Makers of fine coils for sensors and catheters wind copper wire onto thin mandrels and must see each turn as it lands. They need a benchtop precision winder with a stereo microscope. An equipment integrator buys it and sets it up for one customer's coil, so mandrels, wire and winding program change from site to site, and the integrator also fits winding fixtures of its own.

The operator loads a mandrel with nothing overhead, then brings it back to the same view. Thin mandrels must neither twist nor bow away from the wire. A single fault must not defeat the emergency stop.

About 60 machines a year are built to order. It is a middle-priced machine: steady motion is worth paying for, special tooling is not. The maker is an ordinary machine builder that mills, turns, cuts and folds sheet, welds, assembles and wires. Its suppliers cast, forge, mould, print, grind, cut gears, coat and plate, and sell catalogue components.

| Need | Target or limit |
|---|---|
| Wire | copper, 0.05 to 0.12 mm, on IEC 60264 K63 spools |
| Wire tension | 0.15 to 0.9 N |
| Mandrel | 0.6 to 2.5 mm diameter, 250 to 380 mm free length |
| Wound length | 340 mm |
| Mandrel speed | 900 rpm |
| Torque for fixtures on 5 mm shanks | 2.5 N m |
| Speed along the mandrel | 90 mm/s |
| View | 5 to 20 times, 140 mm clear below the lens, over the middle 300 mm |
| Bench | 1,000 mm wide, 850 mm deep; hand controls may stand 250 mm out over the front edge |
| Height at work | 780 mm |
| Mass | 70 kg |
| Supply | 220 V single phase, 750 W |

**Design reasoning**

**1. The mandrel is the weak member.** The wire's torque is tiny: 0.9 N at 1.3 mm radius is about 1 N mm. The mandrel is the difficulty. A 2 mm steel one, held at both ends over 380 mm, bows 0.9 × 380³ / (192 × 193,000 × 0.785) = 1.7 mm. If only one end is driven, a tail bearing with 5 N mm of drag twists a 0.6 mm mandrel by 5 × 380 / (77,000 × 0.0127) = 1.9 rad. So both ends are driven, and the mandrel is pulled taut and steadied beside the wire.

**2. One shaft keeps both ends in step.** Two geared servos would also do it, but a fault in one would wring the mandrel off. I use one servo and a 12 mm hexagon shaft under the spindles, with a 5M belt up to each. The tail pulley slides on the hexagon, so the tailstock can move 200 mm. The price is play: 0.08 mm on the flats is about 2° between the collets. The operator turns the drive the winding way before shutting the tail collet.

**3. The motor lies across the machine.** In line with the head, a 114 mm servo and its 64 mm coupling housing would make the machine 1,028 mm long. A worm stage turns the drive through 90°, and the motor runs back into a tunnel in the cabinet.
- Speed: 3,000 / 5 × 30/18 = 1,000 rpm.
- Torque: 1.27 × 5 × 0.8 × 18/30 = 3.0 N m. The 80% needs an oil bath, hence three lip seals and 30 ml of oil.
- The drive is limited to 6 N m. That is 6 / 0.0143 = 420 N in a belt rated 450 N, and 10 N m on a worm wheel rated 11 N m.
- That torque would shear a thin mandrel in a jam, so the limit is set down for each job.

**4. A draw nut pulls the mandrel taut.** The tail spindle floats lengthways. With both collets shut, an M30 × 1 nut loads a 45 N/mm spring, and a little over two turns give 100 N. I estimate the 2 mm mandrel's bow then at 0.5 mm. Thinner mandrels get less pull. An acetal vee on the saddle backs the bare mandrel just ahead of the wire.

**5. The work moves out from under the lens.** Swinging the microscope away for each mandrel would lose the view. Its boom need only slide straight back, to take the eyepieces from overhead. A stop ring clamped on the boom brings it back to the same reach. The ring is set where the coil begins by the headstock: the boom reaches farthest there, so the ring doesn't keep it from following the wire. The swing has its own stop pin, in a collar that can be turned. The whole carriage rides on two size 20 rails, 498 mm apart, with 100 mm of travel. A Tr12x2 screw moves it. Its lead angle, atan(2 / (π × 11)) = 3.3°, is below the friction angle, so it stays where it is left. The cost is 38 turns between the loading and working places, which sensors report. A slip coupling set to 0.6 N m limits the push on a stop to about 500 N. Screw gears raise the crank by 19.8 mm, so its grip clears the bench top by 4 mm.

**6. A ball screw lays the turns.** At 0.1 mm pitch, a screw of 5 mm lead turns 7.2° per coil. An 18-tooth belt drive would turn 0.4°. The 100 W servo gives 0.32 × 2π / 0.005 × 0.9 = 360 N and is set to 200 N, or to 600 N for speeding up. At 100 mm/s it turns 1,200 rpm.

**7. The wire reaches the saddle from the far end.** A return stroke then draws wire and leaves no slack. The spool stands still, felts brake the wire, and a stepper's capstan feeds it. A sprung dancer after the capstan sets the tension: 15 to 150 N mm on a 67 mm lever at mid-swing, with two strands, is 0.11 to 1.1 N. It stores about 90 mm over its whole swing. An idle move toward the far end must stay within the part still free.

**8. The microscope stands on the cabinet.** A post from the base would be 530 mm long to the boom, against 170 mm from the roof, and would lean about three times as far under the same moment. A 6 mm plate backs the 2.5 mm roof. A 0.5 lens gives the hand room under the head. The boom swings 30° each way and slides 190 mm. At 297 mm long it carries the stop ring even at its farthest reach; at 281 mm the ring would cost 13 mm of that. Friction linings hold the tilt with an estimated 11 N m, against 2.7 N m from the head's weight.

**9. Plates carry the winding loads.** A solid 620 × 850 × 20 mm base weighs 28 kg. Pockets 16 mm deep leave ribs and bring it to about 11 kg. A black plate on three legs carries the traverse above a 12 mm floor.

**10. The stop acts twice, and the leads bend gently.** Two stop contacts feed a safety relay. With its torque cut at once, the spindle would coast, so the relay first has the PLC brake both servos. After 0.5 s its two delayed contacts open both safe-torque-off channels of each drive and drop the contactor, whatever the PLC does. I estimate 0.00006 kg m² at the motor, which 0.1 N m stops from 3,000 rpm in 0.00006 × 314 / 0.1 = 0.19 s. The delay is to be tested with the heaviest fixture. The contactor's mirror contact bars a restart if it has welded. In the drag chain the 6 mm encoder leads bend at 34 mm and need 30.

**Making 60 a year**
- Base, floor and side plates: 6061 tooling plate, routed and then drilled in jigs. The stock is flat already, and no pattern is needed.
- Head block and stocks: milled from solid 6061. Both spindle bearings of a stock sit in one through bore.
- Spindles and wheel shaft: 42CrMo4, turned, with ground bearing seats.
- Guards and cabinet panels: laser-cut sheet, folded where needed. The steel console has welded sides.
- Shafts, sleeves and bars: sawn from drawn stock where the section allows.
- Bought: motors, worm set, rails, screws, belts, spindle pulleys, idlers, chains, optics and all controls but one interface board.

**Assembly and service**
1. Feet, near rail and cabinet posts go on the base. The near rail lies against pins.
2. Stocks, head and traverse are built on the bench.
3. The endless belts go on before the lay shaft is pushed through.
4. The carriage slides onto the near rail. The far rail is tightened last, from below, as the carriage is run along it.
5. Lead screw and crank follow, then electrics, roof, console and microscope.
6. To change the head belt, the lay arm comes off and the shaft is drawn back. The tail belt comes off with its spindle pulley and idler.

**Check against the brief**

| Target | Verdict |
|---|---|
| Wire 0.05 to 0.12 mm, K63 spool | spool fits; the 0.15 mm nozzle suits 0.1 mm wire, other sizes need their own nozzle and are to be tested |
| Tension 0.15 to 0.9 N | met at the dancer's mid-swing, 0.11 to 1.1 N. Swung 20° toward the corner pulleys, its lever is only about 45 mm and the pull rises by half, so the swing that each wire allows has to be worked out; friction in the path to be tested |
| Mandrel | met: 222 to 422 mm between collet nuts, vee adjusts for 0.5 to 3 mm; each diameter needs its collet |
| Loading with nothing overhead, then the same view | met by a small margin: at the loading place the mandrel lies 175 − 36 = 139 mm behind the bench's edge, and with the boom fully back the eyepieces begin at 29 + 120 = 149 mm, or at 143 mm at the worst swing. This holds for the tilt and focus as drawn. With the boom left forward, the microscope's body would hang about 260 mm above the mandrel. The loose cover over the head is lifted off first. The return to the same view, against the stop ring, is to be tested |
| Twist and bow | to be tested, thinnest mandrel first |
| Wound length 340 mm | met: 400 mm stroke, of which 358 mm remain with the tailstock set for a 380 mm mandrel |
| 900 rpm | met: 1,000 rpm |
| 2.5 N m | met: 3.0 N m |
| 90 mm/s | met: 100 mm/s |
| View | 3.5 to 22.5 times, 164 mm clear as drawn, without the hinged cover, which isn't in the model yet, axis reaches about 360 mm of the stroke at the working place; sharpness through the closed cover to be tested |
| Bench | met: 877 mm wide; boom fully back reaches 779 mm; crank stands 196 mm out |
| Height 780 mm | met: 698 mm at work; taller with the head tilted up |
| 70 kg | estimated 55 kg, to be weighed |
| 220 V, 750 W | 750 W by estimate, which leaves no margin; to be measured, and the servo drives' limits set lower if it draws more |
| Single fault at the stop | two channels, to be tested |
| Middle price | not costed |

**Trade-offs and open hazards**
- The winding trough is open, and there is no 25 mm finger gap at the ends of the stroke. The integrator must assess guarding on site. A hinged clear cover must close off the trough and the tow arm in front of it, with a two-contact switch that stops the drives through the safety relay. Open, it must leave the 140 mm below the lens free; the view through it has to be tested. This need is missed. Hinged on the rear plate, the cover would be about 160 mm wide, and only about 110 mm lie between the plates and the lens, so it can't swing up in the working place. Its hinge, its way of opening and its path round the wire have to be worked out.
- The spindle has no brake. With its torque cut, it coasts. The safety relay's delayed contacts let the servo brake the spindle before torque and mains go, but if the mains, the PLC or the drive fails, it still coasts. If the PLC misses the stop, both servos also drive on for the 0.5 s, in which the saddle can go 100 × 0.5 = 50 mm further. If a hand can get in before standstill, the cover needs a lock as well.
- The microscope stands on a sheet-metal cabinet, so its steadiness at 20 times is to be tested with someone leaning on the console.

The model that follows has no hinged cover yet. That holds up its release, since the cover protects the operator's hands.

design.py (build123d, millimetres) builds the pieces and their assembly, and ends with product, the parts list, where each made piece names the folder of its shop programs. Part 1 of 6:

FILE: design.py
"""Benchtop precision winder with stereo microscope.

x runs from the operator to the cabinet, y from the console end to the far end, z up.
A servo turns two facing spindles through a worm stage, a lay shaft and two belts. A second servo
moves the wire guide along the mandrel, and a stepper feeds the wire. The whole carriage is cranked
back under the microscope by hand.
"""

import math
from collections import namedtuple

from build123d import *


# ---------------------------------------------------------------- sizes
LEAD_IN, GLUE_GAP, SLIP_FIT, END_FLOAT = 0.5, 0.1, 0.02, 0.2
RING_GRIP, JOURNAL_GRIP, PLUG_GRIP = 0.02, 0.01, 0.1
SEAL_GRIP = 0.25  # ISO 6194: squeezes the 0.6 rubber skin on a seal's steel case by a fifth
RING_EDGE, BAR_EDGE, POST_EDGE, GRIP_EDGE = 0.3, 1, 1.5, 2
PITCH = {3: 0.5, 4: 0.7, 5: 0.8, 6: 1, 8: 1.25, 10: 1.5}
CLEARANCE = {3: 3.4, 4: 4.5, 5: 5.5, 6: 6.6, 8: 9, 10: 11}
COUNTERBORE = {3: 6.5, 4: 8, 5: 9.5, 6: 11}
CLINCH_HOLE, STANDOFF_HOLE, STUD_HOLE, PRESS_HOLE = 5.4, 4.2, 4, 5.98
BEARINGS = {"608": (8, 22, 7), "6001": (12, 28, 8), "6003": (17, 35, 10), "6004": (20, 42, 12), "6005": (25, 47, 12), "6804": (20, 32, 7)}

# Base
BASE_W, BASE_L, BASE_T, BASE_R, FOOT_H = 620, 850, 20, 8, 40
DECK = FOOT_H + BASE_T
FOOT_X, FOOT_Y, FOOT_STUD = (56, 560), (186, 435, 684), 10
POCKET_DEPTH, POCKET_R = 16, 12
POCKET_X = ((22, 160), (166, 307), (313, 454), (460, 606))
SLIDE_POCKET_Y = ((20, 173), (205, 309), (315, 425), (445, 555), (561, 671), (697, 838))
CABINET_POCKET_Y = ((34, 173), (199, 309), (315, 425), (445, 555), (561, 671), (716, 838))
SIDE_SCREW_X, FRONT_SCREW_Y = (74, 346), (56, 232)

# Cross slide: HGR20 rails, HGH20CA blocks, Tr12x2 lead screw
CROSS_TRAVEL = 50
RAIL_X, RAIL_Y, RAIL_L, RAIL_PITCH = 6, (186, 684), 340, 60
BLOCK_X, BLOCK_H = (143, 252), 30
RAIL_SECTION, BLOCK_W = (20, 17.5), 44
DATUM_X, DATUM_L, DATUM_PROUD = (116, 296), 12, 4
LEAD_Y, LEAD_Z, LEAD_D, LEAD_PITCH = 740, 74, 12, 2
LEAD_NUT_X, LEAD_NUT_L, LEAD_NUT_W, LEAD_NUT_DROP = 117, 30, 40, 12
STOP_T, STOP_W, STOP_H = 12, 52, 29
STOP_OFFSET = CROSS_TRAVEL + (LEAD_NUT_L + STOP_T) / 2
SLOT_SENSORS = ((42, 124), (16, 640), (302, 435))  # front end, loading place and working place
FLAG_TRIPS = (-46, -36, 40)  # where the carriage stands when each beam is cut
CROSS_FLAG_L, CROSS_FLAG_H, CROSS_FLAG_TAB, CROSS_FLAG_W = 70, 19, 26, 18

# Crank box
BOX_L, BOX_Y, BOX_W, BOX_Z, BOX_H, BOX_R = 139, 696, 120, 44, 77, 12
CHEEK_T, REAR_WALL_T, FRONT_WALL_T, FRONT_WALL_X = 10, 22, 12, -130
WALL_Y = (BOX_Y + CHEEK_T - LEAD_Y, BOX_Y + BOX_W - CHEEK_T - LEAD_Y)
WALL_Z = (BOX_Z - LEAD_Z, BOX_Z + BOX_H - LEAD_Z)
REAR_WALL_POCKET = (16, 58), (-12, 33)
BOX_SEAM, SCREW_COVER_L, BOX_HOLE = -12, 90, (77, 23, 4)
SCREW_GEAR_MODULE, SCREW_GEAR_TEETH, SCREW_GEAR_HELIX, SCREW_GEAR_BACKLASH = 1, 14, 45, 0.12
SCREW_GEAR_D = SCREW_GEAR_MODULE * SCREW_GEAR_TEETH / math.cos(math.radians(SCREW_GEAR_HELIX))
SCREW_GEAR_FACE, SCREW_GEAR_HUB, SCREW_GEAR_BORE = 10, (16, 14), 8
SLIP_COUPLING = [(28, 8), (25, 8), (28, 8)], [(SCREW_GEAR_HUB[0], 8), (SCREW_GEAR_BORE, 16)]
CRANK_R, CRANK_T, CRANK_HUB_R, CRANK_TIP_R, CRANK_LEAN = 80, 11, 21, 10, 18
CRANK_FELT, FELT_SQUEEZE = (34, 16, 2.5), 0.1  # about 40 N and 0.2 N m of drag
CRANK_X, CRANK_Y, CRANK_Z = -106, BOX_Y - CRANK_FELT[2] + FELT_SQUEEZE - CRANK_T, LEAD_Z + SCREW_GEAR_D
CRANK_SHAFT = [(8 - SLIP_FIT, 76.4), (12, 47 - END_FLOAT), (8 + JOURNAL_GRIP / 2, 8)]
CRANK_SPACER = [(12, 29)], [(8.2, 29)]
GRIP = [(20, 66)], [(8.2, 59.5), (13.5, 6.5)]

# Carriage
AXIS_X = 175
FLOOR_X, FLOOR_Y, FLOOR_T, FLOOR_LUG_Y = (98, 305), (85, 850), 12, 50
FLOOR_UNDER = DECK + BLOCK_H
FLOOR = FLOOR_UNDER + FLOOR_T
FLOOR_WINDOW_X, FLOOR_WINDOW_Y = (243, 293), ((222, 418), (454, 648))
FLOOR_POCKETS = (((-44, 62), (222, 390)), ((-17, 17), (396, 506)), ((41, 63), (460, 648)), ((12, 108), (806, 842)),
                 ((-55, -9), (794, 842)))
PLATE_TOP = 330
FRONT_X, FRONT_T, FRONT_Y, FRONT_Z = 108, 15, (22, 730), 220
FRONT_SLOT_Y, FRONT_SLOT_Z, FRONT_SLOT_W = (115, 695), 269, 8
FRONT_POCKETS, FRONT_POCKET_DEPTH = (((178, 430), (280, 323)), ((440, 692), (280, 323)), ((352, 508), (227, 258))), 11
REAR_X, REAR_T, REAR_Y, REAR_Z = 228, 10, (44, 728), 268
REAR_POCKET, REAR_POCKET_DEPTH = ((302, 656), (274, 324)), 7
FRONT_STAY_Y, FRONT_STAY_W, FRONT_STAY_LIP = (247, 575), 30, (12, 22)
REAR_STAY_Y, REAR_STAY_W, REAR_STAY_T, REAR_STAY_TOP = (202, 722), 20, 12, 302
HANDLE_X, HANDLE_Y, HANDLE_SPAN, HANDLE_H, HANDLE_D, HANDLE_R = 107, 285, 200, 40, 10, 15
HANDLE_WASHER = 15, 5.3, 1.2
SHELF_Y, SHELF_Z, SHELF_W, SHELF_H, SHELF_T = (144, 722), 252, 30, 20, 4
DUCT_Y, DUCT_W, DUCT_WALL, DUCT_HOLE_Y, DUCT_HOLE_D = (150, 480), 20, 2, 420, 10
DUCT_X = FRONT_X - SHELF_W + DUCT_W / 2 + 2
LEFT_SHELF_W, LEFT_SHELF_Y, LEFT_SHELF_T, LEFT_SHELF_R = 55, (603, 798), 4, 5
FINGER_Y, FINGER_W, FINGER_H = (606, 752), 26, 80
TRAY_AT, TRAY_W, TRAY_L, TRAY_H, TRAY_T = (138, 815), 100, 92, 18, 1.5
TRAY_SPACER = [(16, 22)], [(4.5, 22)]
TRAY_FEET = ((140, 782), (176, 782), (110, 838), (176, 838))
SKIRT_Y, SKIRT_Z, SKIRT_T = (205, 704), (112, 217), 1.5
COVER_X, COVER_Y, COVER_T, COVER_HOLE = (106, 243), (46, 286), 5, 8.8
COVER_SPACER = [(12, 11), (8, COVER_T)], [(4.5, 11 + COVER_T)]
COVER_FEET = [*((FRONT_X + FRONT_T / 2, y) for y in (72, 167, 262)), *((REAR_X + REAR_T / 2, y) for y in (135, 250))]

# Head
HEAD_Y, HEAD_W, HEAD_H, HEAD_L, FACE_T = 25, 104, 121, 88, 12
HEAD_BACK = HEAD_Y + FACE_T + HEAD_L
LAY_Z = 172
WORM_MODULE, WORM_STARTS, WHEEL_TEETH, WORM_CENTRES, WORM_D = 2, 4, 20, 33, 22.6  # stock set with 33 mm centres
WORM_LEAD = math.pi * WORM_D * math.tan(math.asin(WORM_MODULE * WORM_STARTS / WORM_D))
WORM_Y, WORM_Z = 68, LAY_Z - WORM_CENTRES
WORM_TIP_D, WORM_ROOT_D, WORM_L, WORM_GAP, WORM_FLANK = 26.6, 17.8, 36, 1.5, 21.5
WHEEL_D, WHEEL_RIM, WHEEL_HUB_D, WHEEL_BACKLASH, TIP_CLEARANCE = 49, 14, 32, 0.15, 0.4
WORM = [(12 + JOURNAL_GRIP, 9), (16, 21), (WORM_TIP_D, WORM_L), (16, 21), (12 + JOURNAL_GRIP, 45)]
WHEEL_FACE, WHEEL_BORE, WHEEL_ROOM_D, WHEEL_ROOM_L = 20, 20, 56, 61
KEY_W, KEY_L, KEY_SEAT, KEY_WAY = 6, 16, 3.5, 12.8  # DIN 6885 key
WHEEL_SHAFT = [(25 + JOURNAL_GRIP, 23), (30, 10), (20 + JOURNAL_GRIP, 75.5)]
WHEEL_SPACER = [(26, 20)], [(20.2, 20)]
FLANGE_D, FLANGE_BOLTS = 92, 75
BEARING_FLANGE = [(FLANGE_D - 0.4, FACE_T), (WHEEL_ROOM_D - 0.04, 11)], [(42, 7), (38, 4), (47, 12)]
FLANGE_SMALL_HOLES = [(37, 0), (33, 45), (33, 135), (37, 180), (33, 225), (33, 315)]
NOSE = [(27.94, 5), (64, 8), (44, 3), (36, 13)], [(23, 24), (28, 5)]
NOSE_BOLTS = 54
ADAPTER_W, ADAPTER_L, ADAPTER_FLOOR, ADAPTER_BOLTS, ADAPTER_PLUG = 62, 64, 10, 40, (26, -12, 16)
ADAPTER_SPIGOT = NOSE[0][0][0], NOSE[0][0][1] - END_FLOAT
ADAPTER_VENT = 55, -12, 4  # from the head, off the middle, diameter
SERVO_60 = dict(frame=60, length=114, pilot=50, bolts=70, shaft=14, reach=30)  # 60 mm servo face
SERVO_40 = dict(frame=40, length=90, pilot=30, bolts=46, shaft=8, reach=25)  # 40 mm servo face
FILLER_Y = 71
OIL_PLUG_X, OIL_PLUG_Z, OIL_PLUG = -35, (-10, 7), (8, 8)  # drain and level, from the worm's axis
HEAD_DOWEL_Y, DOWEL_D = (62, 112), 6

# Lay shaft, belts and spindles
HEX, HEX_PLAY, SOCKET_DEPTH = 12, 0.08, 16
LAY_Y = (118, 832)
INNER_SLEEVE, OUTER_SLEEVE, SLEEVE_SEAT = (20, 17, 324), (25, 22, 250), 15  # diameter, bore and length
SPIRAL_COVER, COVER_FLANGE = (38, 20, 22), ([(25.9, 1), (34, 2), (19.8, 6)], [(16, 9)])
BELT_SPAN, BELT_W, BELT_T = 107, 15, 1.7  # HTD 335-5M-15
SPINDLE_Z, PULLEY_FACE = LAY_Z + BELT_SPAN, BELT_W + 1
LAY_PULLEY, LAY_TEETH, GROOVE_D, GROOVE_DEPTH = [(46.6, PULLEY_FACE), (26, 7.5)], 30, 3.3, 2.2  # HTD 5M
TOOTH_TIP_R = 0.5  # HTD 5M
TAIL_PULLEY = [*LAY_PULLEY[:1], (23, 8), (20 - SLIP_FIT, 7)]
SPINDLE_PULLEY_D, SPINDLE_TEETH, IDLER_D, IDLER_TEETH = 27.5, 18, 30.7, 20
BELT_Y, BELT_FLARE = -16, math.asin((LAY_PULLEY[0][0] - SPINDLE_PULLEY_D) / 2 / BELT_SPAN)
IDLER_BUSH, IDLER_Z, IDLER_THROW = [(18, 7), (15 + JOURNAL_GRIP, PULLEY_FACE + 2)], -43, 3.5
IDLER_X = ((SPINDLE_PULLEY_D - IDLER_D) / 2 - IDLER_Z * math.sin(BELT_FLARE)) / math.cos(BELT_FLARE)
GUARD_W, GUARD_DEPTH, GUARD_TAB, GUARD_SLOT, GUARD_RELIEF, MANDREL_HOLE = 60, 32, (52, 22), 26, 4, 8
GUARD_DROPS = {"Head guard": 170, "Tail guard": 135}
HEADSTOCK_Y, TAILSTOCK_Y, TAIL_TRAVEL = 158, 766, 200
STOCK_W, STOCK_L, STOCK_FOOT_W, STOCK_FOOT_T = 44, 62, 74, 12
STOCK_WINDOW = (11, 51), (-91, -22)
STOCK_BOLT_X, STOCK_BOLT_Y, STOCK_DOWEL_Y = 29.5, (10, 52), (12, 50)
TAIL_FOOT_Y, TAIL_BOLT_Y, TAIL_FOOT_WINDOW = (0, 166), (STOCK_BOLT_Y[0], 158), (44, (70, 152))
CLAMP_BAR_W, CLAMP_BAR_L, CLAMP_BAR_T = 12, 160, 5
SPINDLE = [(12 + JOURNAL_GRIP, 91), (16, 10), (12.5, 3), (14, 10)], [(6.2, 97), ((6.2, 11), 17)]  # ER11 seat and M14x0.75 nose
TAIL_SPINDLE = [(12 + JOURNAL_GRIP, 91), (16, 22), (12.5, 2), (14, 8)], [(6.2, 106), ((6.2, 11), 17)]
SPINDLE_END = -30
SPINDLE_THREADS = (12, 1, 0, 8), (14, 0.75, 104, 114)  # size, pitch, from, to
TAIL_SPINDLE_THREADS = SPINDLE_THREADS[0], (14, 0.75, 115, 123)
DRAW_D, DRAW_PITCH, DRAW_SPRING, DRAW_WASHER = 30, 1, (27.5, 22, 3), (27.9, 20, 1)
DRAW_CAP_T, DRAW_CAP_BOLTS = 8, 34
DRAW_NUT, DRAW_RANGE = ([(21.8, 2.5), (DRAW_D, 5), (28, 2), (42, 5)], [(18, 14.5)]), (-1850, 180)
SPINDLE_CAP, CAP_BOLTS = ([(27.96, 1), (44, 4)], [(19, 5)]), 36
BEARING_SPACER = [(16, 43)], [(12.2, 43)]
OUTER_SPACER = [(27.9, 42.8)], [(24, 42.8)]
PULLEY_SPACER = [(16, 9)], [(12.2, 9)]
KEEPER, KEEPER_Z = ([(12, 24.5), (30, 3)], [(5.5, 27.5)]), 203
LAY_BUSH = [(17 - SLIP_FIT, 10), (19, 3)]
LAY_ARM_R, LAY_ARM_T, LAY_CUP_L = 23, 12, 35
MANDREL_D, MANDREL_Y = 2, (215, 710)

# Traverse: EGR15 rail, EGH15SA blocks, 12 x 5 ball screw in BK10 and BF10 supports
TRAVEL, OVERRUN, SADDLE_Y = 400, 4, 262
BED_X, BED_Y, BED_T, BED = (213, 310), (126, 752), 10, 196
BED_WINDOW_X, BED_WINDOW_Y = (256, 300), ((222, 418), (454, 700))
LEG_Y, LEG_W, LEG_T, LEG_WINDOW = (141, 436, 716), 92, 12, (56, 44)
LEG_DOWEL_X, LONG_DATUM_Y, LONG_RAIL_SECTION = 263, (252, 672), (15, 12.5)
LONG_RAIL_X, LONG_RAIL_Y, LONG_RAIL_L, LONG_BLOCK_H = 236, 212, 500, 24
BALL_X, BALL_Z, BALL_LEAD = 280, BED + 22, 5
FIXED_SUPPORT_Y, FREE_SUPPORT_Y = 163, 730
MOTOR_PLATE_W, MOTOR_PLATE_T = 48, 10
SADDLE_Z, SADDLE_T, SADDLE_L, SADDLE_X = BED + LONG_BLOCK_H, 10, 84, (-20, 21)
BRACKET_W, BRACKET_L, BRACKET_Z, BRACKET_EAR = 44, 28, (-21, 22), 55
ARM_Y, BUFFER_Z = (-15, 30), SADDLE_Z + 6
GUIDE_X, GUIDE_Y, GUIDE_TOP, GUIDE_PAD_X = (137, 164), (ARM_Y[0], 18), 268, 151
WIRE_D, WIRE_Z = 0.1, SPINDLE_Z + MANDREL_D / 2
NOZZLE, NOZZLE_BORE, NOZZLE_Y, NOZZLE_GAP = [(2, 16), ((2, 0.8), 4)], 0.15, -7, 3
NOZZLE_HOLDER, HOLDER_X, HOLDER_TOP = [(8 - SLIP_FIT, 28)], 157, WIRE_Z + 5
STEADY = [(-24, -2, 2), (-14, -2, 2), (-12, -5, 2), (1, -5), (1, -1), (-12, -1, 2), (-12, 17, 2), (-24, 17, 2)]  # from the mandrel
STEADY_T, STEADY_BOLT_Y, STEADY_SLOT = 6, (4, 12), 3
TOW_Y, TOW_T, TOW_X, TOW_EYE_Y = (8, 28), 3, 74, 22
SMALL_CHAIN_X, SMALL_CHAIN_W, SMALL_CHAIN_T, SMALL_CHAIN_R, SMALL_CHAIN_Y, SMALL_CHAIN_RUN = DUCT_X, 20, 12, 28, 494, 56
TOW_TOP = SHELF_Z + 2 * SMALL_CHAIN_R
CHAIN_AT, CHAIN_W, CHAIN_T, CHAIN_R, CHAIN_RUNS = (144, 69), 29, 20, 38, (146, 112)
CHAIN_LANES = 5.5, 12.3, 18.4, 23.8
MOTOR_LEAD, ENCODER_LEAD, SIGNAL_LEAD = 6.5, 6, 5  # screened PUR chain cable for bends of five diameters
LIMIT_Y, JUNCTION_AT = (246, 280), (252, 186)
FAR_LIMIT_AT, TAIL_FLAG_Z = (164, 12.5), 205
FLAG_FOOT, FLAG_LIP, FLAG_BOLT_X = 22, 12, 16
CLIP_Y, CLIP_Z = 225, 309

# Wire feed, pay-off and dancer
FEED_Y, FEED_Z, FEED_HOLE, FEED_BOLTS = 72, 252, 34, 54
FEED_FLANGE = [(63, 7), (FEED_HOLE - 0.1, 3)], [(22.1, 10)]  # NEMA 17 pilot
CAPSTAN = [(14, 13), (32, 2), (28, 12), (32, 2)], [(5, 29)]
GUIDE_PIN_AT = 45, 298
PIN_PULLEY, PIN_PULLEY_X = dict(rim=22, root=18, width=5, hub=9, bore=DOWEL_D - JOURNAL_GRIP, stand=0.5), (134, 128)
WIRE_PULLEY = dict(rim=15, root=12, width=4, hub=6, bore=3.2, stand=3)
CORNER_X, CORNER_Z, CORNER_LEAN, CORNER_T, CORNER_TAB = 135, 312, 12, 2, 12
CORNER_BOLT_Y, CORNER_WEB_Z = (705, 722), (292, 304)
UPRIGHT_X, UPRIGHT_Y, UPRIGHT_W, UPRIGHT_T, UPRIGHT_TOP = 262, 780, 40, 20, 460
UPRIGHT_GROOVE, EYE_Z, EYE_D = (12, 8, (130, 385)), 447, 6
FLUTE_W, FLUTE_DEPTH, FLUTE_SPAN = 4, 1, 29
GUSSET_T = 6
GUSSET = [(4, 210), (96, 210, 6), (50, 442, 4), (4, 442)]
EYE_STUD, EYE_STUD_AT, EYE_RISE, EYELET = [(DOWEL_D, 8), (8, 14)], (705, 323), 9, (4, 1.5, 6)
SPOOL_AT, SPOOL = (296, 843), [(63, 7), (52, 49), (63, 7)]  # IEC 60264 K63
SPOOL_PEG = [(24, 3), (10.8, 45)]
BRAKE_Z, BRAKE_PEG = 385, [(18, 12), (6, 26)]
BRAKE_THREAD = 6, 1, 21, 38  # size, pitch, from, to
BRAKE_FELT, BRAKE_WASHER = (18, 6.2, 2), (18, 6.4, 1.6)
BRAKE_SPRING = dict(wire=0.5, outer=10, active_coils=6, free_length=12, fitted_length=10)
DANCER_Z, DANCER_ARM, DANCER_ROD_D, DANCER_HEAD, DANCER_EYE = 407, 72, 3, (42, 6, 8), -15

# Cabinet and console
CABINET_X, CABINET_L, CABINET_H = 370, 715, 360
CABINET_W, ROOF = BASE_W - CABINET_X, DECK + CABINET_H
PANEL_T, ROOF_T, ROOF_FLANGE, PANEL_FLANGE = 1, 2.5, 24, 22
DOOR_T = 1.5  # front and side panels and rear cover
PILLAR_W, PILLAR_L = 25, 30
PILLAR_X = (CABINET_X + PILLAR_W / 2, BASE_W - DOOR_T - PILLAR_W / 2)
PILLAR_Y = (DOOR_T + PILLAR_L / 2, CABINET_L - DOOR_T - PILLAR_L / 2)
BAY_Y = (DOOR_T + PILLAR_L, CABINET_L - DOOR_T - PILLAR_L)
OPENING_Y, OPENING_Z, TUNNEL_X = 200, 208, 500
PANEL_SCREWS = (42, 388), (655, 374)  # the first is clear of the bend
TUNNEL_GROMMET, ROOF_GROMMET, GROMMET_HOLE = (60, 88), (575, 200), 32
GEAR_PLATE_X, GEAR_PLATE_T, GEAR_PLATE_Z = CABINET_X + PILLAR_W, 2.5, (222, 398)
GEAR_FACE = GEAR_PLATE_X + GEAR_PLATE_T
DIN_Y, DIN_Z, DRIVE_Y = (280, 680), 310, (62, 122)
BOARD_AT, BOARD_W, BOARD_H, BOARD_T, BOARD_HOLES, STANDOFF_H = (212, 350), 100, 70, 1.6, (45, 30), 10
BOARD_PLUGS = {"J1": (30, 26), "J2": (42, 0), "J3": (-24, -27), "J4": (0, -27), "J5": (15, -27), "J6": (-14, 26), "J7": (2, 26), "J8": (-30, 26),
               "J9": (30, -27)}
DRIVE_DEPTHS, DRIVE_PLUGS = {"Spindle drive": 140, "Traverse drive": 130}, (-56, -28, 0, 56, 28)
DIN_DEVICES = {"PLC": (130, 90, 80), "Safety relay": (22.5, 100, 115), "Power supply": (40, 125, 115), "Contactor": (45, 78, 90),
               "Breaker": (36, 82, 72), "Terminal block": (70, 56, 48)}
EARTH_WAYS, EARTH_BOLTS = [6 * k - 27 for k in range(10)], 70
WELD_STUD = [(5.5, 0.8), (4, 9.2)]  # ISO 13918 PT
FILTER_AT, EARTH_AT = (212, 255), (505, 435)
FAN_AT, VENT_AT, INLET_AT, FAN_BOLTS = (100, 340), (560, 130), (650, 200), 71.5
VENT_DEPTHS, INLET_FLANGE = {"Fan": 25, "Air filter": 10}, 3
BACKING_X, BACKING_W, BACKING_T = (400, 608), 110, 6
CONSOLE_L, CONSOLE_H, CONSOLE_SLOPE, CONSOLE_FLANGE = 286, 136, 56, (36, 220, 24)
CONSOLE_RUN = CONSOLE_H / math.tan(math.radians(CONSOLE_SLOPE))
SCREEN_AT, SCREEN, SCREEN_CUT, SCREEN_GLASS = (177, 86), (190, 138), (178, 126), (154, 86)
STOP_AT, STOP_HOLE, RESET_AT, RESET_HOLE = (38, 106), 22.3, (38, 53), 16.2
LAMP_GROMMET = (150, 30)
LAMP_LOOP_AT, LAMP_LOOP_R, LAMP_LOOP_DROOP, LAMP_LOOP_RISE = (514, 352, 451), 32, 22, -5

# Microscope stand
POST_X, POST_Y, POST_D, POST_TOP = 533, 474, 28, 698
POST_FOOT = [(34, 26)], [(11, 4), (POST_D + 0.1, 22)]
POST = [(POST_D, POST_TOP - ROOF - 4)]
BOOM_Y, BOOM_Z, BOOM_D, BOOM_X = 440, 590, 25, (349, 646)
BOOM, BOOM_BORE = [(BOOM_D, BOOM_X[1] - BOOM_X[0])], 15
REACH, SWING, SWING_PIN_R = (-70, 120), (-30, 30), 19.5
BOOM_KEYWAY = (8.2, 2.5)
STOP_RING = 45, BOOM_D, 15  # drawn at the boom's farthest reach
CLAMP_W, CLAMP_Y, CLAMP_H, CLAMP_STEP = 50, (-56, 28), 34, 4
BOOM_BUSH = 28, 12  # seat and length
COLLAR = [(50, 9)], [(POST_D + 0.1, 9)]
PIVOT_X, KNUCKLE_X, KNUCKLE_W, TONGUE_T = 326, (-17, 37), 36, 16
KNUCKLE_THROAT, TONGUE_L = 21, 39
TILT, TILT_RANGE = 8, (-68, 12)
TILT_LINING, TILT_PIN, TILT_PIN_R, PIVOT_HOLE = (30, 21, 1), (4, 12), 8, 8.1
DROP_ROD, DROP_ROD_TOP, KNOB_DROP, FLAT_DEPTH = [(25, 126.5), ((25, 34), 5), (34, 20), ((34, 25), 5)], 15, 85, 0.8
SAFETY_WASHER = 32, 6.6, 3
FOCUS_ARM, FOCUS_DROP, FOCUS_TRAVEL, FOCUS_PINION = 150, 35, 25, (124, -45)
EYEPIECE_AT, ZOOM_AT, ZOOM_SPAN, PRISM_SCREW_AT = (-77, 31, 75), (-12, 52), 78, (-66, 65)
EYE_TUBE, ZOOM_SHAFT_D = (28, 5), 6
ZOOM_BODY = [(14, -47, 49, 45), (28, -48, 49, 45), (44, -47, 44, 43), (60, -42, 34, 39), (74, -32, 20, 30)]
PRISM_COVER = [(-100, 12, 50, 57, 78), (-82, 3, 58, 50, 87), (-60, -3, 60, 43, 95), (-35, -6, 56, 42, 102),
               (-10, -8, 48, 48, 106), (14, -8, 38, 58, 107), (36, -5, 26, 78, 100)]
BLOWER_AT, BLOWER_D, BLOWER_POST_X = (393, 640, 517), 112, 486


# ---------------------------------------------------------------- features
CUT = Mode.SUBTRACT
WAYS = {"+X": (1, 0, 0), "-X": (-1, 0, 0), "+Y": (0, 1, 0), "-Y": (0, -1, 0), "+Z": (0, 0, 1), "-Z": (0, 0, -1)}


def way_of(way):
    return Vector(WAYS[way] if isinstance(way, str) else way)


def along(way, *point, turn=0):
    """A place whose z axis points that way."""
    z = way_of(way)
    return Location(Plane(Vector(*point), (0, 1, 0) if abs(z.X) > 0.5 else (1, 0, 0), z)) * Rot(0, 0, turn)


def both(size, middle=0):
    return middle - size / 2, middle + size / 2


def less(span, origin):
    return tuple(v - origin for v in span)


def polar(radius, angle):
    return radius * math.cos(math.radians(angle)), radius * math.sin(math.radians(angle))


def bolt_circle(d, count, start=0):
    return [polar(d / 2, start + 360 * k / count) for k in range(count)]


def plane_across(axis, at):
    """The sketch plane across an axis; it shows y and z, x and z, or x and y."""
    return {"X": Plane.YZ.offset(at), "Y": Plane.XZ.offset(-at), "Z": Plane.XY.offset(at)}[axis]


def push(sketch, axis, span, mode=Mode.ADD):
    extrude(plane_across(axis, min(span)) * sketch, abs(span[1] - span[0]), dir=WAYS["+" + axis], mode=mode)


def outline(corners):
    """A polygon; a third number rounds that corner."""
    with BuildSketch(mode=Mode.PRIVATE) as sketch:
        Polygon(*[c[:2] for c in corners], align=None)
        for c in corners:
            if len(c) > 2 and c[2]:
                fillet(sketch.vertices().sort_by_distance((c[0], c[1], 0))[0], c[2])
    return sketch.sketch


def prism(axis, corners, span, mode=Mode.ADD):
    push(outline(corners), axis, span, mode)


def block(xs, ys, zs, mode=Mode.ADD, r=0, axis="Z"):
    """A block between limits, with the edges along one axis rounded."""
    us, vs, span = {"X": (ys, zs, xs), "Y": (xs, zs, ys), "Z": (xs, ys, zs)}[axis]
    prism(axis, [(us[0], vs[0], r), (us[1], vs[0], r), (us[1], vs[1], r), (us[0], vs[1], r)], span, mode)


def rod(axis, centres, d, span, mode=Mode.ADD):
    with BuildSketch(mode=Mode.PRIVATE) as sketch:
        with Locations(*(centres if isinstance(centres, list) else [centres])):
            Circle(d / 2)
    push(sketch.sketch, axis, span, mode)


def hexagon(flats, span, mode=Mode.ADD):
    prism("Z", bolt_circle(flats / math.cos(math.pi / 6), 6), span, mode)


def octagon(side, corner):
    a, b = side / 2, side / 2 - corner
    return [(a, -b), (a, b), (b, a), (-b, a), (-a, b), (-a, -b), (-b, -a), (b, -a)]


def slot(axis, start, end, width, span, mode=CUT):
    with BuildSketch(mode=Mode.PRIVATE) as sketch:
        SlotCenterPoint(((start[0] + end[0]) / 2, (start[1] + end[1]) / 2), end, width)
    push(sketch.sketch, axis, span, mode)


def pin_track(axis, radius, angles, span, pin=DOWEL_D):
    """The curved groove about the origin whose ends a stop pin meets at those angles."""
    play = 0.2
    spare = math.degrees(play / radius)
    with BuildSketch(mode=Mode.PRIVATE) as sketch:
        with BuildLine(mode=Mode.PRIVATE):
            track = CenterArc((0, 0), radius, angles[0] + spare, angles[1] - angles[0] - 2 * spare)
        SlotArc(track, pin + 2 * play)
    push(sketch.sketch, axis, span, CUT)


def seat(axis, centre, d, mouth, floor):
    """A bore with a lead-in at its mouth."""
    rod(axis, centre, d, (mouth, floor), CUT)
    with Locations(along(("+" if floor > mouth else "-") + axis, plane_across(axis, mouth).from_local_coords(centre))):
        Cone(d / 2 + LEAD_IN, d / 2, LEAD_IN, align=(Align.CENTER, Align.CENTER, Align.MIN), mode=CUT)


def contour(steps, inside=False, edge=LEAD_IN):
    """Radius and z along (diameter, length) steps, with the outside corners chamfered; two diameters make a taper."""
    sign, points, z = -1 if inside else 1, [], 0
    ends = [d if isinstance(d, tuple) else (d, d) for d, _ in steps]
    for k, ((first, last), (_, length)) in enumerate(zip(ends, steps)):
        c = min(edge, 0.3 * length) if first == last else 0
        opens = c and (k == 0 or sign * (first - ends[k - 1][1]) > 2.2 * c)
        closes = c and (k == len(steps) - 1 or sign * (last - ends[k + 1][0]) > 2.2 * c)
        points += [(first / 2 - sign * c, z), (first / 2, z + c)] if opens else [(first / 2, z)]
        z += length
        points += [(last / 2, z - c), (last / 2 - sign * c, z)] if closes else [(last / 2, z)]
    return [p for p, q in zip(points, [None] + points) if p != q]


def length_of(steps):
    return sum(length for _, length in steps)


def turned(steps, bore=None, edge=LEAD_IN, start=0):
    """Revolves outside steps, and those of a through bore, about z."""
    inner = contour(bore, True, min(edge, 0.4)) if bore else [(0, 0), (0, length_of(steps))]
    revolve(Plane.XZ * outline([(r, z + start) for r, z in contour(steps, edge=edge) + inner[::-1]]), Axis.Z)


def folded(axis, line, t, span, r=None):
    """Sheet that is folded along a line, its thickness on the line's left, with inside radius r."""
    r = r or t
    points = [Vector(p) for p in line]
    runs = [(b - a).normalized() for a, b in zip(points, points[1:])]
    near, far = [], []
    for p, before, after in zip(points, runs[:1] + runs, runs + runs[-1:]):
        side = Vector(0, 0, 1).cross(before + after) * (t / (1 + before.dot(after)))
        turn = before.cross(after).Z
        radii = (0, 0) if abs(turn) < 1e-6 else (r + t, r) if turn > 0 else (r, r + t)
        near.append((p.X, p.Y, radii[0]))
        far.append((p.X + side.X, p.Y + side.Y, radii[1]))
    prism(axis, near + far[::-1], span)


def helical_teeth(module, teeth, helix, face, backlash):
    """A right-handed involute gear from z = 0 to face; half way up, a tooth stands on +x."""
    lean = math.cos(math.radians(helix))
    pitch_r, pressure = module * teeth / lean / 2, math.atan(math.tan(math.radians(20)) / lean)
    base_r, root_r, tip_r = pitch_r * math.cos(pressure), pitch_r - 1.25 * module, pitch_r + module
    twist = math.degrees(face * math.tan(math.radians(helix)) / pitch_r)

    def half_tooth(r):
        a = math.acos(min(base_r / r, 1))
        return math.degrees(math.pi / 2 / teeth - backlash / 2 / pitch_r + math.tan(pressure) - pressure - math.tan(a) + a)

    radii = [root_r + (tip_r - root_r) * k / 6 for k in range(7)]
    with BuildSketch(mode=Mode.PRIVATE) as section:
        with BuildLine():
            for k in range(teeth):
                a, step = 360 * k / teeth - twist / 2, 360 / teeth
                Spline(*[polar(r, a - half_tooth(r)) for r in radii])
                ThreePointArc(*[polar(tip_r, a + s * half_tooth(tip_r)) for s in (-1, 0, 1)])
                Spline(*[polar(r, a + half_tooth(r)) for r in radii[::-1]])
                ThreePointArc(*[polar(root_r, a + b) for b in (half_tooth(root_r), step / 2, step - half_tooth(root_r))])
        make_face()
    add(Solid.extrude_linear_with_rotation(section.face(), (0, 0, 0), (0, 0, face), twist))


# ---------------------------------------------------------------- where each copy stands
def on_console(y, up):
    """A place on the console's sloped face: x to the operator's right, y up the slope."""
    run, rise = polar(1, CONSOLE_SLOPE)
    return Location(Plane((CABINET_X + up * run, y, ROOF + up * rise), (0, -1, 0), (-rise, 0, run)))


def on_gear_plate(y, z):
    return along("+X", GEAR_FACE, y, z)


def on_lay(y, turn=0):
    return along("+Y", AXIS_X, y, LAY_Z, turn=turn)


def on_worm(x, way="+X", turn=0):
    return along(way, AXIS_X + x, WORM_Y, WORM_Z, turn=turn)


def on_lead(x, turn=0):
    return along("+X", x, LEAD_Y, LEAD_Z, turn=turn)


def on_crank(y, turn=0):
    return along("+Y", CRANK_X, y, CRANK_Z, turn=turn)


def on_ball(y):
    return along("+Y", BALL_X, y, BALL_Z)


def on_feed(x):
    return along("+X", FRONT_X + x, FEED_Y, FEED_Z)


def on_peg(y):
    return along("+Y", SPOOL_AT[0], UPRIGHT_BACK + GUSSET_T + BRAKE_PEG[0][1] + y, BRAKE_Z)


def in_stocks(y, way="+Y", z=0, x=0):
    return [stock * along(way, x, y, z) for stock in STOCKS]


def spot(place, *point):
    return (place * Pos(*point)).position


def heading(place, way):
    return spot(place, *way_of(way)) - place.position


UPRIGHT_BACK = UPRIGHT_Y + UPRIGHT_T
STOCKS = [Pos(AXIS_X, HEADSTOCK_Y, SPINDLE_Z), Pos(AXIS_X, TAILSTOCK_Y, SPINDLE_Z) * Rot(0, 0, 180)]
CRANK = Pos(CRANK_X, CRANK_Y, CRANK_Z) * Rot(0, CRANK_LEAN, 0)
PIVOT = Pos(PIVOT_X, BOOM_Y, BOOM_Z) * Rot(0, -TILT, 0)
SCOPE = PIVOT * Pos(-FOCUS_ARM, 0, -FOCUS_DROP)
EYE_SEATS = [Pos(EYEPIECE_AT[0], s * EYEPIECE_AT[1], EYEPIECE_AT[2]) * Rot(0, -45, 0) for s in (-1, 1)]
DANCER = along("-Y", UPRIGHT_X, UPRIGHT_Y, DANCER_Z)
ROLLER_R, PULLEY_GROOVE = 6, WIRE_PULLEY["stand"] + WIRE_PULLEY["width"] / 2
PULLEY_HUB_L = WIRE_PULLEY["stand"] + WIRE_PULLEY["width"] + PIN_PULLEY["stand"]
ROLLER = Pos(GUIDE_X[0] + ROLLER_R, SADDLE_Y + NOZZLE_Y + ROLLER_R, GUIDE_TOP)
EYE_STUDS = [along("+X", FRONT_X + FRONT_T, *EYE_STUD_AT), Pos(GUIDE_X[0], SADDLE_Y + TOW_EYE_Y, GUIDE_TOP + TOW_T) * Rot(0, 0, 90)]
DANCER_PULLEY = along("-Y", UPRIGHT_X + DANCER_EYE, UPRIGHT_Y - 19 - DANCER_HEAD[1] / 2, DANCER_Z - DANCER_ARM)
CORNER_Y = DANCER_PULLEY.position.Y - PULLEY_GROOVE - WIRE_PULLEY["root"] / 2
CORNER = Pos(CORNER_X, CORNER_Y, CORNER_Z) * Rot(0, -CORNER_LEAN, 0)
PIN_PULLEYS = [along("+X", x - PIN_PULLEY["stand"] - PIN_PULLEY["width"] / 2, *GUIDE_PIN_AT) for x in PIN_PULLEY_X]
WIRE_PULLEYS = [CORNER * Pos(0, 0, CORNER_T / 2), CORNER * along("-Z", 0, 0, -CORNER_T / 2), DANCER_PULLEY]
TAIL_FACE = TAILSTOCK_Y - STOCK_L
SPINDLE_NOSES = [SPINDLE_END + length_of(steps) for steps, _ in (SPINDLE, TAIL_SPINDLE)]
# The near cross rail, its blocks and the long rail are pushed against pins, and the bed's end legs are pinned above and below
DATUM_PINS = [
    *[("Base-1", Pos(x, RAIL_Y[0] + (RAIL_SECTION[0] + DOWEL_D) / 2, DECK + DATUM_PROUD - DATUM_L)) for x in DATUM_X],
    *[("Floor-1", Pos(x, RAIL_Y[0] + (BLOCK_W + DOWEL_D) / 2, FLOOR_UNDER - DATUM_PROUD)) for middle in BLOCK_X for x in both(36, middle)],
    *[("Floor-1", Pos(LEG_DOWEL_X, y, FLOOR - DATUM_L / 2)) for y in LEG_Y[::2]],
    *[("Bed-1", Pos(LONG_RAIL_X - (LONG_RAIL_SECTION[0] + DOWEL_D) / 2, y, BED + DATUM_PROUD - DATUM_L)) for y in LONG_DATUM_Y],
    *[("Bed-1", Pos(LEG_DOWEL_X, y, BED - BED_T - DATUM_L / 2)) for y in LEG_Y[::2]],
]
CLAMP_UNDER = BOOM_Z - CLAMP_H / 2 + CLAMP_STEP
RAIL_HOLES = [RAIL_X + 20 + RAIL_PITCH * k for k in range(6)]
SCREEN_CLIPS = [on_console(*SCREEN_AT) * Rot(0, 0, a) * Pos(x, SCREEN_CUT[1] / 2 - 0.5, -PANEL_T) for a in (0, 180) for x in (-60, 60)]
LEAD_PHASE = CRANK_LEAN - 180 / SCREW_GEAR_TEETH
DUCT_Z = SHELF_Z - SHELF_T - DUCT_W / 2
SPRING_SEAT = 2 * BRAKE_FELT[2] + BRAKE_WASHER[2]
# Each sheet of the cabinet has an earth stud: the stud, its place, and how far up it the washer lies
EARTH_STUDS = {
    "Front panel-1": ("Clinch stud-1", along("+Z", PILLAR_X[0], 400, DECK), DOOR_T),
    "Electrical plate-1": ("Clinch stud-2", along("+X", GEAR_PLATE_X, 665, 245, turn=-90), GEAR_PLATE_T),
    "Motor tunnel-1": ("Clinch stud-3", along("+Z", TUNNEL_X + 13, 140, DECK), PANEL_T),
    "Side panel-1": ("Weld stud-1", along("+Y", 575, DOOR_T, 180, turn=90), WELD_STUD[0][1]),
    "Side panel-2": ("Weld stud-2", along("-Y", 575, CABINET_L - DOOR_T, 180, turn=-90), WELD_STUD[0][1]),
    "Rear cover-1": ("Clinch stud-4", along("-X", BASE_W, 460, 180, turn=90), DOOR_T),
    "Roof-1": ("Clinch stud-5", along("-Z", 598, 240, ROOF, turn=-90), ROOF_T),
    "Console-1": ("Clinch stud-6", along("-X", BASE_W, 240, ROOF + 50, turn=180), PANEL_T),
}
EARTH_POINTS = [*(place * Pos(0, 0, t) for _, place, t in EARTH_STUDS.values()), along("+X", FLOOR_X[1], 186, FLOOR - FLOOR_T / 2, turn=180)]

PLACES = {
    "Base": [Pos(0, 0, DECK)],
    "Foot": [Pos(x, y, FOOT_H) for x in FOOT_X for y in FOOT_Y],
    "Cross rail": [Pos(RAIL_X, RAIL_Y[0], DECK)],
    "Far rail": [Pos(RAIL_X, RAIL_Y[1], DECK)],
    "Datum pin": [place for _, place in DATUM_PINS],
    "Rail cap": [Pos(x, RAIL_Y[0], DECK + 15) for x in RAIL_HOLES],
    "Cross block": [Pos(x, y, DECK) for y in RAIL_Y for x in BLOCK_X],
    "Cross stop": [Pos(LEAD_NUT_X + s * STOP_OFFSET, LEAD_Y, DECK) for s in (-1, 1)],
    "Lead nut": [Pos(LEAD_NUT_X, LEAD_Y, LEAD_Z)],
    "Lead screw": [on_lead(0, LEAD_PHASE)],
    "Lead screw locknut": [on_lead(FRONT_WALL_X - 4 * n) for n in (1, 2)],
    "Slip coupling": [on_lead(CRANK_X + SCREW_GEAR_FACE / 2 + SCREW_GEAR_HUB[1] - SLIP_COUPLING[1][0][1])],
    "Slot sensor": [Pos(x, y, DECK) for x, y in SLOT_SENSORS],
    "Cross flag": [Pos(x - trip - (CROSS_FLAG_L if trip > 0 else 0), y, FLOOR_UNDER) for (x, y), trip in zip(SLOT_SENSORS, FLAG_TRIPS)],
    "Drag chain": [Pos(*CHAIN_AT, DECK)],
    "Cable tie": [Pos(CHAIN_AT[0] + CHAIN_RUNS[0] - 3.6, CHAIN_AT[1] - CHAIN_R, DECK)],
    "Junction box": [Pos(*JUNCTION_AT, FLOOR)],
    "Rear wall": [Pos(0, LEAD_Y, LEAD_Z)],
    "Front wall": [Pos(FRONT_WALL_X, LEAD_Y, LEAD_Z)],
    "Near cheek": [Pos(0, BOX_Y + CHEEK_T, BOX_Z)],
    "Far cheek": [Pos(0, BOX_Y + BOX_W - CHEEK_T, BOX_Z)],
    "Crank cover": [Pos(0, BOX_Y, BOX_Z)],
    "Lead screw cover": [Pos(BOX_SEAM, BOX_Y, BOX_Z + BOX_H)],
    "Helical gear": [on_lead(CRANK_X - SCREW_GEAR_FACE / 2, LEAD_PHASE), on_crank(LEAD_Y - SCREW_GEAR_FACE / 2, CRANK_LEAN)],
    "Crank shaft": [on_crank(CRANK_Y, CRANK_LEAN)],
    "Crank spacer": [on_crank(BOX_Y + CHEEK_T)],
    "Crank felt": [along("-Y", CRANK_X, BOX_Y, CRANK_Z)],
    "Crank arm": [CRANK],
    "Grip": [CRANK * along("-Y", 0, -0.25, -CRANK_R)],
    "Shoulder screw": [CRANK * along("-Y", 0, 0, -CRANK_R)],
    "Floor": [Pos(AXIS_X, 0, FLOOR)],
    "Front stay": [Pos(FRONT_X, y, FLOOR) for y in FRONT_STAY_Y],
    "Rear stay": [Pos(REAR_X + REAR_T, y, BED) for y in REAR_STAY_Y],
    "Front plate": [Pos(FRONT_X, 0, FRONT_Z)],
    "Rear plate": [Pos(REAR_X, 0, REAR_Z)],
    "Skirt": [Pos(FRONT_X + FRONT_T + FRONT_STAY_LIP[0], SKIRT_Y[0], SKIRT_Z[0])],
    "Handle": [Pos(HANDLE_X, HANDLE_Y, FLOOR + HANDLE_WASHER[2])],
    "Handle washer": [Pos(HANDLE_X, HANDLE_Y + y, FLOOR) for y in (0, HANDLE_SPAN)],
    "Chain shelf": [Pos(FRONT_X, SHELF_Y[0], SHELF_Z)],
    "Cable duct": [Pos(DUCT_X, DUCT_Y[0], DUCT_Z)],
    "Duct plug": [along("+Y", DUCT_X, DUCT_Y[1], DUCT_Z)],
    "Duct entry": [along("-Y", DUCT_X, DUCT_Y[0], DUCT_Z)],
    "Duct grommet": [Pos(DUCT_X, DUCT_HOLE_Y, SHELF_Z - SHELF_T - DUCT_WALL)],
    "Small drag chain": [along("+X", SMALL_CHAIN_X - SMALL_CHAIN_W / 2, SMALL_CHAIN_Y, SHELF_Z + SMALL_CHAIN_T / 2 + SMALL_CHAIN_R, turn=180)],
    "Left shelf": [Pos(FRONT_X + FRONT_T, LEFT_SHELF_Y[0], FRONT_Z)],
    "Tray": [Pos(*TRAY_AT, FLOOR + length_of(TRAY_SPACER[0]))],
    "Tray spacer": [Pos(x, y, FLOOR) for x, y in TRAY_FEET],
    "Clear cover": [Pos(COVER_X[0], COVER_Y[0], PLATE_TOP + COVER_SPACER[0][0][1])],
    "Cover spacer": [Pos(x, y, PLATE_TOP) for x, y in COVER_FEET],
    "Head block": [Pos(AXIS_X, HEAD_Y + FACE_T, LAY_Z)],
    "Face plate": [Pos(AXIS_X, HEAD_Y, LAY_Z)],
    "Bearing flange": [on_lay(HEAD_Y)],
    "Front seal": [on_lay(HEAD_Y + 1)],
    "Rear seal": [on_lay(HEAD_BACK - 7)],
    "Wheel shaft": [on_lay(HEAD_Y)],
    "Worm wheel": [on_lay(WORM_Y - WHEEL_FACE / 2)],
    "Key": [on_lay(WORM_Y) * Pos(WHEEL_BORE / 2 - KEY_SEAT, 0, 0)],
    "Wheel spacer": [on_lay(WORM_Y + WHEEL_FACE / 2)],
    "Worm": [on_worm(-length_of(WORM[:2]) - WORM_L / 2)],
    "Nose": [on_worm(5 - HEAD_W / 2, "-X")],
    "Sealing cap": [on_worm(-19 - HEAD_W / 2, "-X")],
    "Motor adapter": [Pos(AXIS_X + HEAD_W / 2, WORM_Y, WORM_Z)],
    "Worm seal": [on_worm(HEAD_W / 2 + ADAPTER_FLOOR - 7)],
    "Adapter plug": [along("-Y", AXIS_X + HEAD_W / 2 + ADAPTER_PLUG[0], WORM_Y - ADAPTER_W / 2, WORM_Z + ADAPTER_PLUG[1])],
    "Spindle coupling": [on_worm(HEAD_W / 2 + 18)],
    "Spindle motor": [on_worm(HEAD_W / 2 + ADAPTER_L, "-X", 180)],
    "Spindle rotor": [on_worm(HEAD_W / 2 + ADAPTER_L, "-X")],
    "Filler plug": [Pos(AXIS_X, FILLER_Y, FLOOR + HEAD_H)],
    "Oil plug": [along("+Y", AXIS_X + OIL_PLUG_X, HEAD_BACK, WORM_Z + z) for z in OIL_PLUG_Z],
    "Head dowel": [Pos(AXIS_X, y, FLOOR - 10) for y in HEAD_DOWEL_Y],
    "Lay shaft": [on_lay(LAY_Y[0])],
    "Inner sleeve": in_stocks(BEARINGS["6804"][2] + 1, z=-BELT_SPAN)[:1],
    "Outer sleeve": in_stocks(STOCK_L - SLEEVE_SEAT, z=-BELT_SPAN)[1:],
    "Cover flange": [on_lay(TAILSTOCK_Y + GUARD_DEPTH - PANEL_T)],
    "Spiral cover": [on_lay(UPRIGHT_BACK)],
    "Lay pulley": in_stocks(BELT_Y - PULLEY_FACE / 2, z=-BELT_SPAN)[:1],
    "Tail pulley": in_stocks(BELT_Y - PULLEY_FACE / 2, z=-BELT_SPAN)[1:],
    "Idler bush": in_stocks(0, "-Y", IDLER_Z, IDLER_X),
    "Idler hub": in_stocks(-IDLER_BUSH[0][1], "-Y", IDLER_Z, IDLER_X),
    "Idler wheel": in_stocks(-IDLER_BUSH[0][1], "-Y", IDLER_Z, IDLER_X),
    "Head guard": STOCKS[:1],
    "Tail guard": STOCKS[1:],
    "Lay bush": [along("-Y", AXIS_X, LAY_Y[1], LAY_Z)],
    "Lay arm": [Pos(AXIS_X, UPRIGHT_BACK, LAY_Z)],
    "Pulley keeper": [along("+Y", AXIS_X, TAILSTOCK_Y, KEEPER_Z)],
    "Belt": [stock * Pos(0, BELT_Y, 0) for stock in STOCKS],
    "Stock": STOCKS,
    "Stock foot": [STOCKS[0] * Pos(0, 0, FLOOR - SPINDLE_Z)],
    "Tail foot": [STOCKS[1] * Pos(0, 0, FLOOR - SPINDLE_Z)],
    "Stock dowel": [stock * Pos(0, y, FLOOR - SPINDLE_Z - 6) for stock in STOCKS for y in STOCK_DOWEL_Y],
    "Clamp bar": [Pos(AXIS_X + s * STOCK_BOLT_X, TAILSTOCK_Y - sum(TAIL_BOLT_Y) / 2, FLOOR_UNDER + 1) for s in (-1, 1)],
    "Spindle": in_stocks(SPINDLE_END)[:1],
    "Tail spindle": in_stocks(SPINDLE_END)[1:],
    "Spindle cap": in_stocks(1, "-Y") + in_stocks(STOCK_L - 1)[:1],
    "Draw cap": in_stocks(STOCK_L)[1:],
    "Draw washer": in_stocks(STOCK_L - DRAW_WASHER[2])[1:],
    "Draw spring": in_stocks(STOCK_L)[1:],
    "Draw nut": in_stocks(STOCK_L + DRAW_SPRING[2] - DRAW_NUT[0][0][1])[1:],
    "Wave spring": in_stocks(1),
    "Bearing spacer": in_stocks(10),
    "Outer spacer": in_stocks(10.1),
    "Pulley spacer": in_stocks(-7),
    "Spindle pulley": in_stocks(-26),
    "Spindle locknut": in_stocks(SPINDLE_END),
    "Collet": [stock * along("+Y", 0, y, 0) for stock, y in zip(STOCKS, SPINDLE_NOSES)],
    "Collet nut": [stock * along("+Y", 0, y - 7, 0) for stock, y in zip(STOCKS, SPINDLE_NOSES)],
    "Mandrel": [along("+Y", AXIS_X, MANDREL_Y[0], SPINDLE_Z)],
    "Bed": [Pos(BED_X[0], BED_Y[0], BED)],
    "Bed leg": [Pos(BED_X[0] + LEG_W / 2, y, FLOOR) for y in LEG_Y],
    "Long rail": [Pos(LONG_RAIL_X, LONG_RAIL_Y, BED) * Rot(0, 0, 90)],

    "Long block": [Pos(LONG_RAIL_X, SADDLE_Y + y, BED) * Rot(0, 0, 90) for y in (-22, 22)],
    "Fixed support": [Pos(BALL_X, FIXED_SUPPORT_Y, BALL_Z)],
    "Free support": [Pos(BALL_X, FREE_SUPPORT_Y, BALL_Z)],
    "Ball screw": [on_ball(FIXED_SUPPORT_Y - 21)],
    "Ball screw locknut": [on_ball(FIXED_SUPPORT_Y - 7.05)],
    "Ball nut": [on_ball(SADDLE_Y - BRACKET_L / 2)],
    "Traverse coupling": [on_ball(BED_Y[0] + 3)],
    "Motor plate": [Pos(BALL_X, BED_Y[0], BALL_Z)],
    "Traverse motor": [on_ball(BED_Y[0] - MOTOR_PLATE_T)],
    "Traverse rotor": [on_ball(BED_Y[0] - MOTOR_PLATE_T)],
    "Saddle": [Pos(LONG_RAIL_X, SADDLE_Y, SADDLE_Z)],
    "Nut bracket": [Pos(BALL_X, SADDLE_Y, BALL_Z)],
    "Traverse flag": [Pos(REAR_X + REAR_T + 1, SADDLE_Y, BALL_Z + BRACKET_Z[1]), along("-Y", FAR_LIMIT_AT[0] + 7.5, TAIL_FACE, TAIL_FLAG_Z)],
    "Limit sensor": [*(along("+X", REAR_X + REAR_T, y, REAR_Z + 7) for y in LIMIT_Y), along("-Z", FAR_LIMIT_AT[0], SADDLE_Y + FAR_LIMIT_AT[1], SADDLE_Z, turn=90)],
    "Cable clip": [along("+X", REAR_X + REAR_T, CLIP_Y, CLIP_Z)],
    "Buffer": [*(along(way, REAR_X + REAR_T + REAR_STAY_W / 2, y + s * REAR_STAY_T / 2, BUFFER_Z) for way, s, y in zip(("+Y", "-Y"), (1, -1), REAR_STAY_Y)),
               along("-Y", AXIS_X, TAIL_FACE, BUFFER_Z)],
    "Guide post": [Pos(GUIDE_X[0], SADDLE_Y, GUIDE_TOP)],
    "Nozzle holder": [Pos(HOLDER_X, SADDLE_Y + NOZZLE_Y, HOLDER_TOP - length_of(NOZZLE_HOLDER))],
    "Nozzle": [along("+X", AXIS_X - NOZZLE_GAP - length_of(NOZZLE), SADDLE_Y + NOZZLE_Y, WIRE_Z)],
    "Steady": [Pos(AXIS_X, SADDLE_Y, SPINDLE_Z)],
    "Tension sensor": [ROLLER],
    "Tension roller": [ROLLER],
    "Tow arm": [Pos(TOW_X, SADDLE_Y, GUIDE_TOP)],
    "Feed flange": [on_feed(-7)],
    "Feed motor": [on_feed(-7)],
    "Feed motor face": [on_feed(-7)],
    "Feed rotor": [on_feed(-7)],
    "Feed plug": [along("-Z", FRONT_X - x, FEED_Y, FEED_Z - 21) for x in (34, 16)],
    "Capstan": [on_feed(2)],
    "Guide pin": [along("+X", FRONT_X - 24, *GUIDE_PIN_AT)],
    "Pin pulley hub": PIN_PULLEYS,
    "Pin pulley": PIN_PULLEYS,
    "Wire pulley hub": WIRE_PULLEYS,
    "Wire pulley": WIRE_PULLEYS,
    "Pulley bracket": [Pos(CORNER_X, CORNER_Y, CORNER_Z)],
    "Eye stud": [stud * Pos(0, 0, -EYE_STUD[0][1]) for stud in EYE_STUDS],
    "Eyelet": [stud * along("+X", -EYELET[2] / 2, 0, EYE_RISE) for stud in EYE_STUDS],
    "Upright": [Pos(UPRIGHT_X, UPRIGHT_Y, FLOOR)],
    "Gusset": [Pos(UPRIGHT_X, UPRIGHT_BACK, GUSSET[0][1])],
    "Wire eye": [along("+Y", UPRIGHT_X, UPRIGHT_Y, EYE_Z)],
    "Spool peg": [Pos(*SPOOL_AT, FLOOR)],
    "Spool": [Pos(*SPOOL_AT, FLOOR + SPOOL_PEG[0][1])],
    "Brake peg": [on_peg(-BRAKE_PEG[0][1])],
    "Brake felt": [on_peg(0), on_peg(BRAKE_FELT[2])],
    "Brake washer": [on_peg(2 * BRAKE_FELT[2])],
    "Brake spring": [on_peg(SPRING_SEAT)],
    "Brake nut": [on_peg(SPRING_SEAT + BRAKE_SPRING["fitted_length"])],
    "Dancer sensor": [DANCER],
    "Dancer shaft": [DANCER],
    "Dancer rod": [along("-Z", UPRIGHT_X, UPRIGHT_Y - 19, DANCER_Z + 4)],
    "Dancer head": [Pos(UPRIGHT_X, UPRIGHT_Y - 19, DANCER_Z - DANCER_ARM)],
    "Front pillar": [Pos(PILLAR_X[0], y, DECK) for y in PILLAR_Y],
    "Rear pillar": [Pos(PILLAR_X[1], y, DECK) for y in PILLAR_Y],
    "Side panel": [Pos(CABINET_X, y, DECK) for y in (0, CABINET_L - DOOR_T)],
    "Front panel": [Pos(CABINET_X, 0, DECK)],
    "Rear cover": [Pos(BASE_W - DOOR_T, 0, DECK)],
    "Roof": [Pos(CABINET_X, 0, ROOF)],
    "Motor tunnel": [Pos(TUNNEL_X, 0, DECK)],
    "Grommet": [along("+X", TUNNEL_X, *TUNNEL_GROMMET)],
    "Roof grommet": [Pos(*ROOF_GROMMET, ROOF - ROOF_T)],
    "Backing plate": [Pos(POST_X, POST_Y, ROOF - ROOF_T)],
    "Electrical plate": [Pos(GEAR_PLATE_X, 0, GEAR_PLATE_Z[0])],
    "Spindle drive": [on_gear_plate(DRIVE_Y[0], DIN_Z)],
    "Traverse drive": [on_gear_plate(DRIVE_Y[1], DIN_Z)],
    "DIN rail": [on_gear_plate(DIN_Y[0], DIN_Z)],
    "PLC": [on_gear_plate(350, DIN_Z)],
    "Safety relay": [on_gear_plate(432, DIN_Z)],
    "Power supply": [on_gear_plate(470, DIN_Z)],
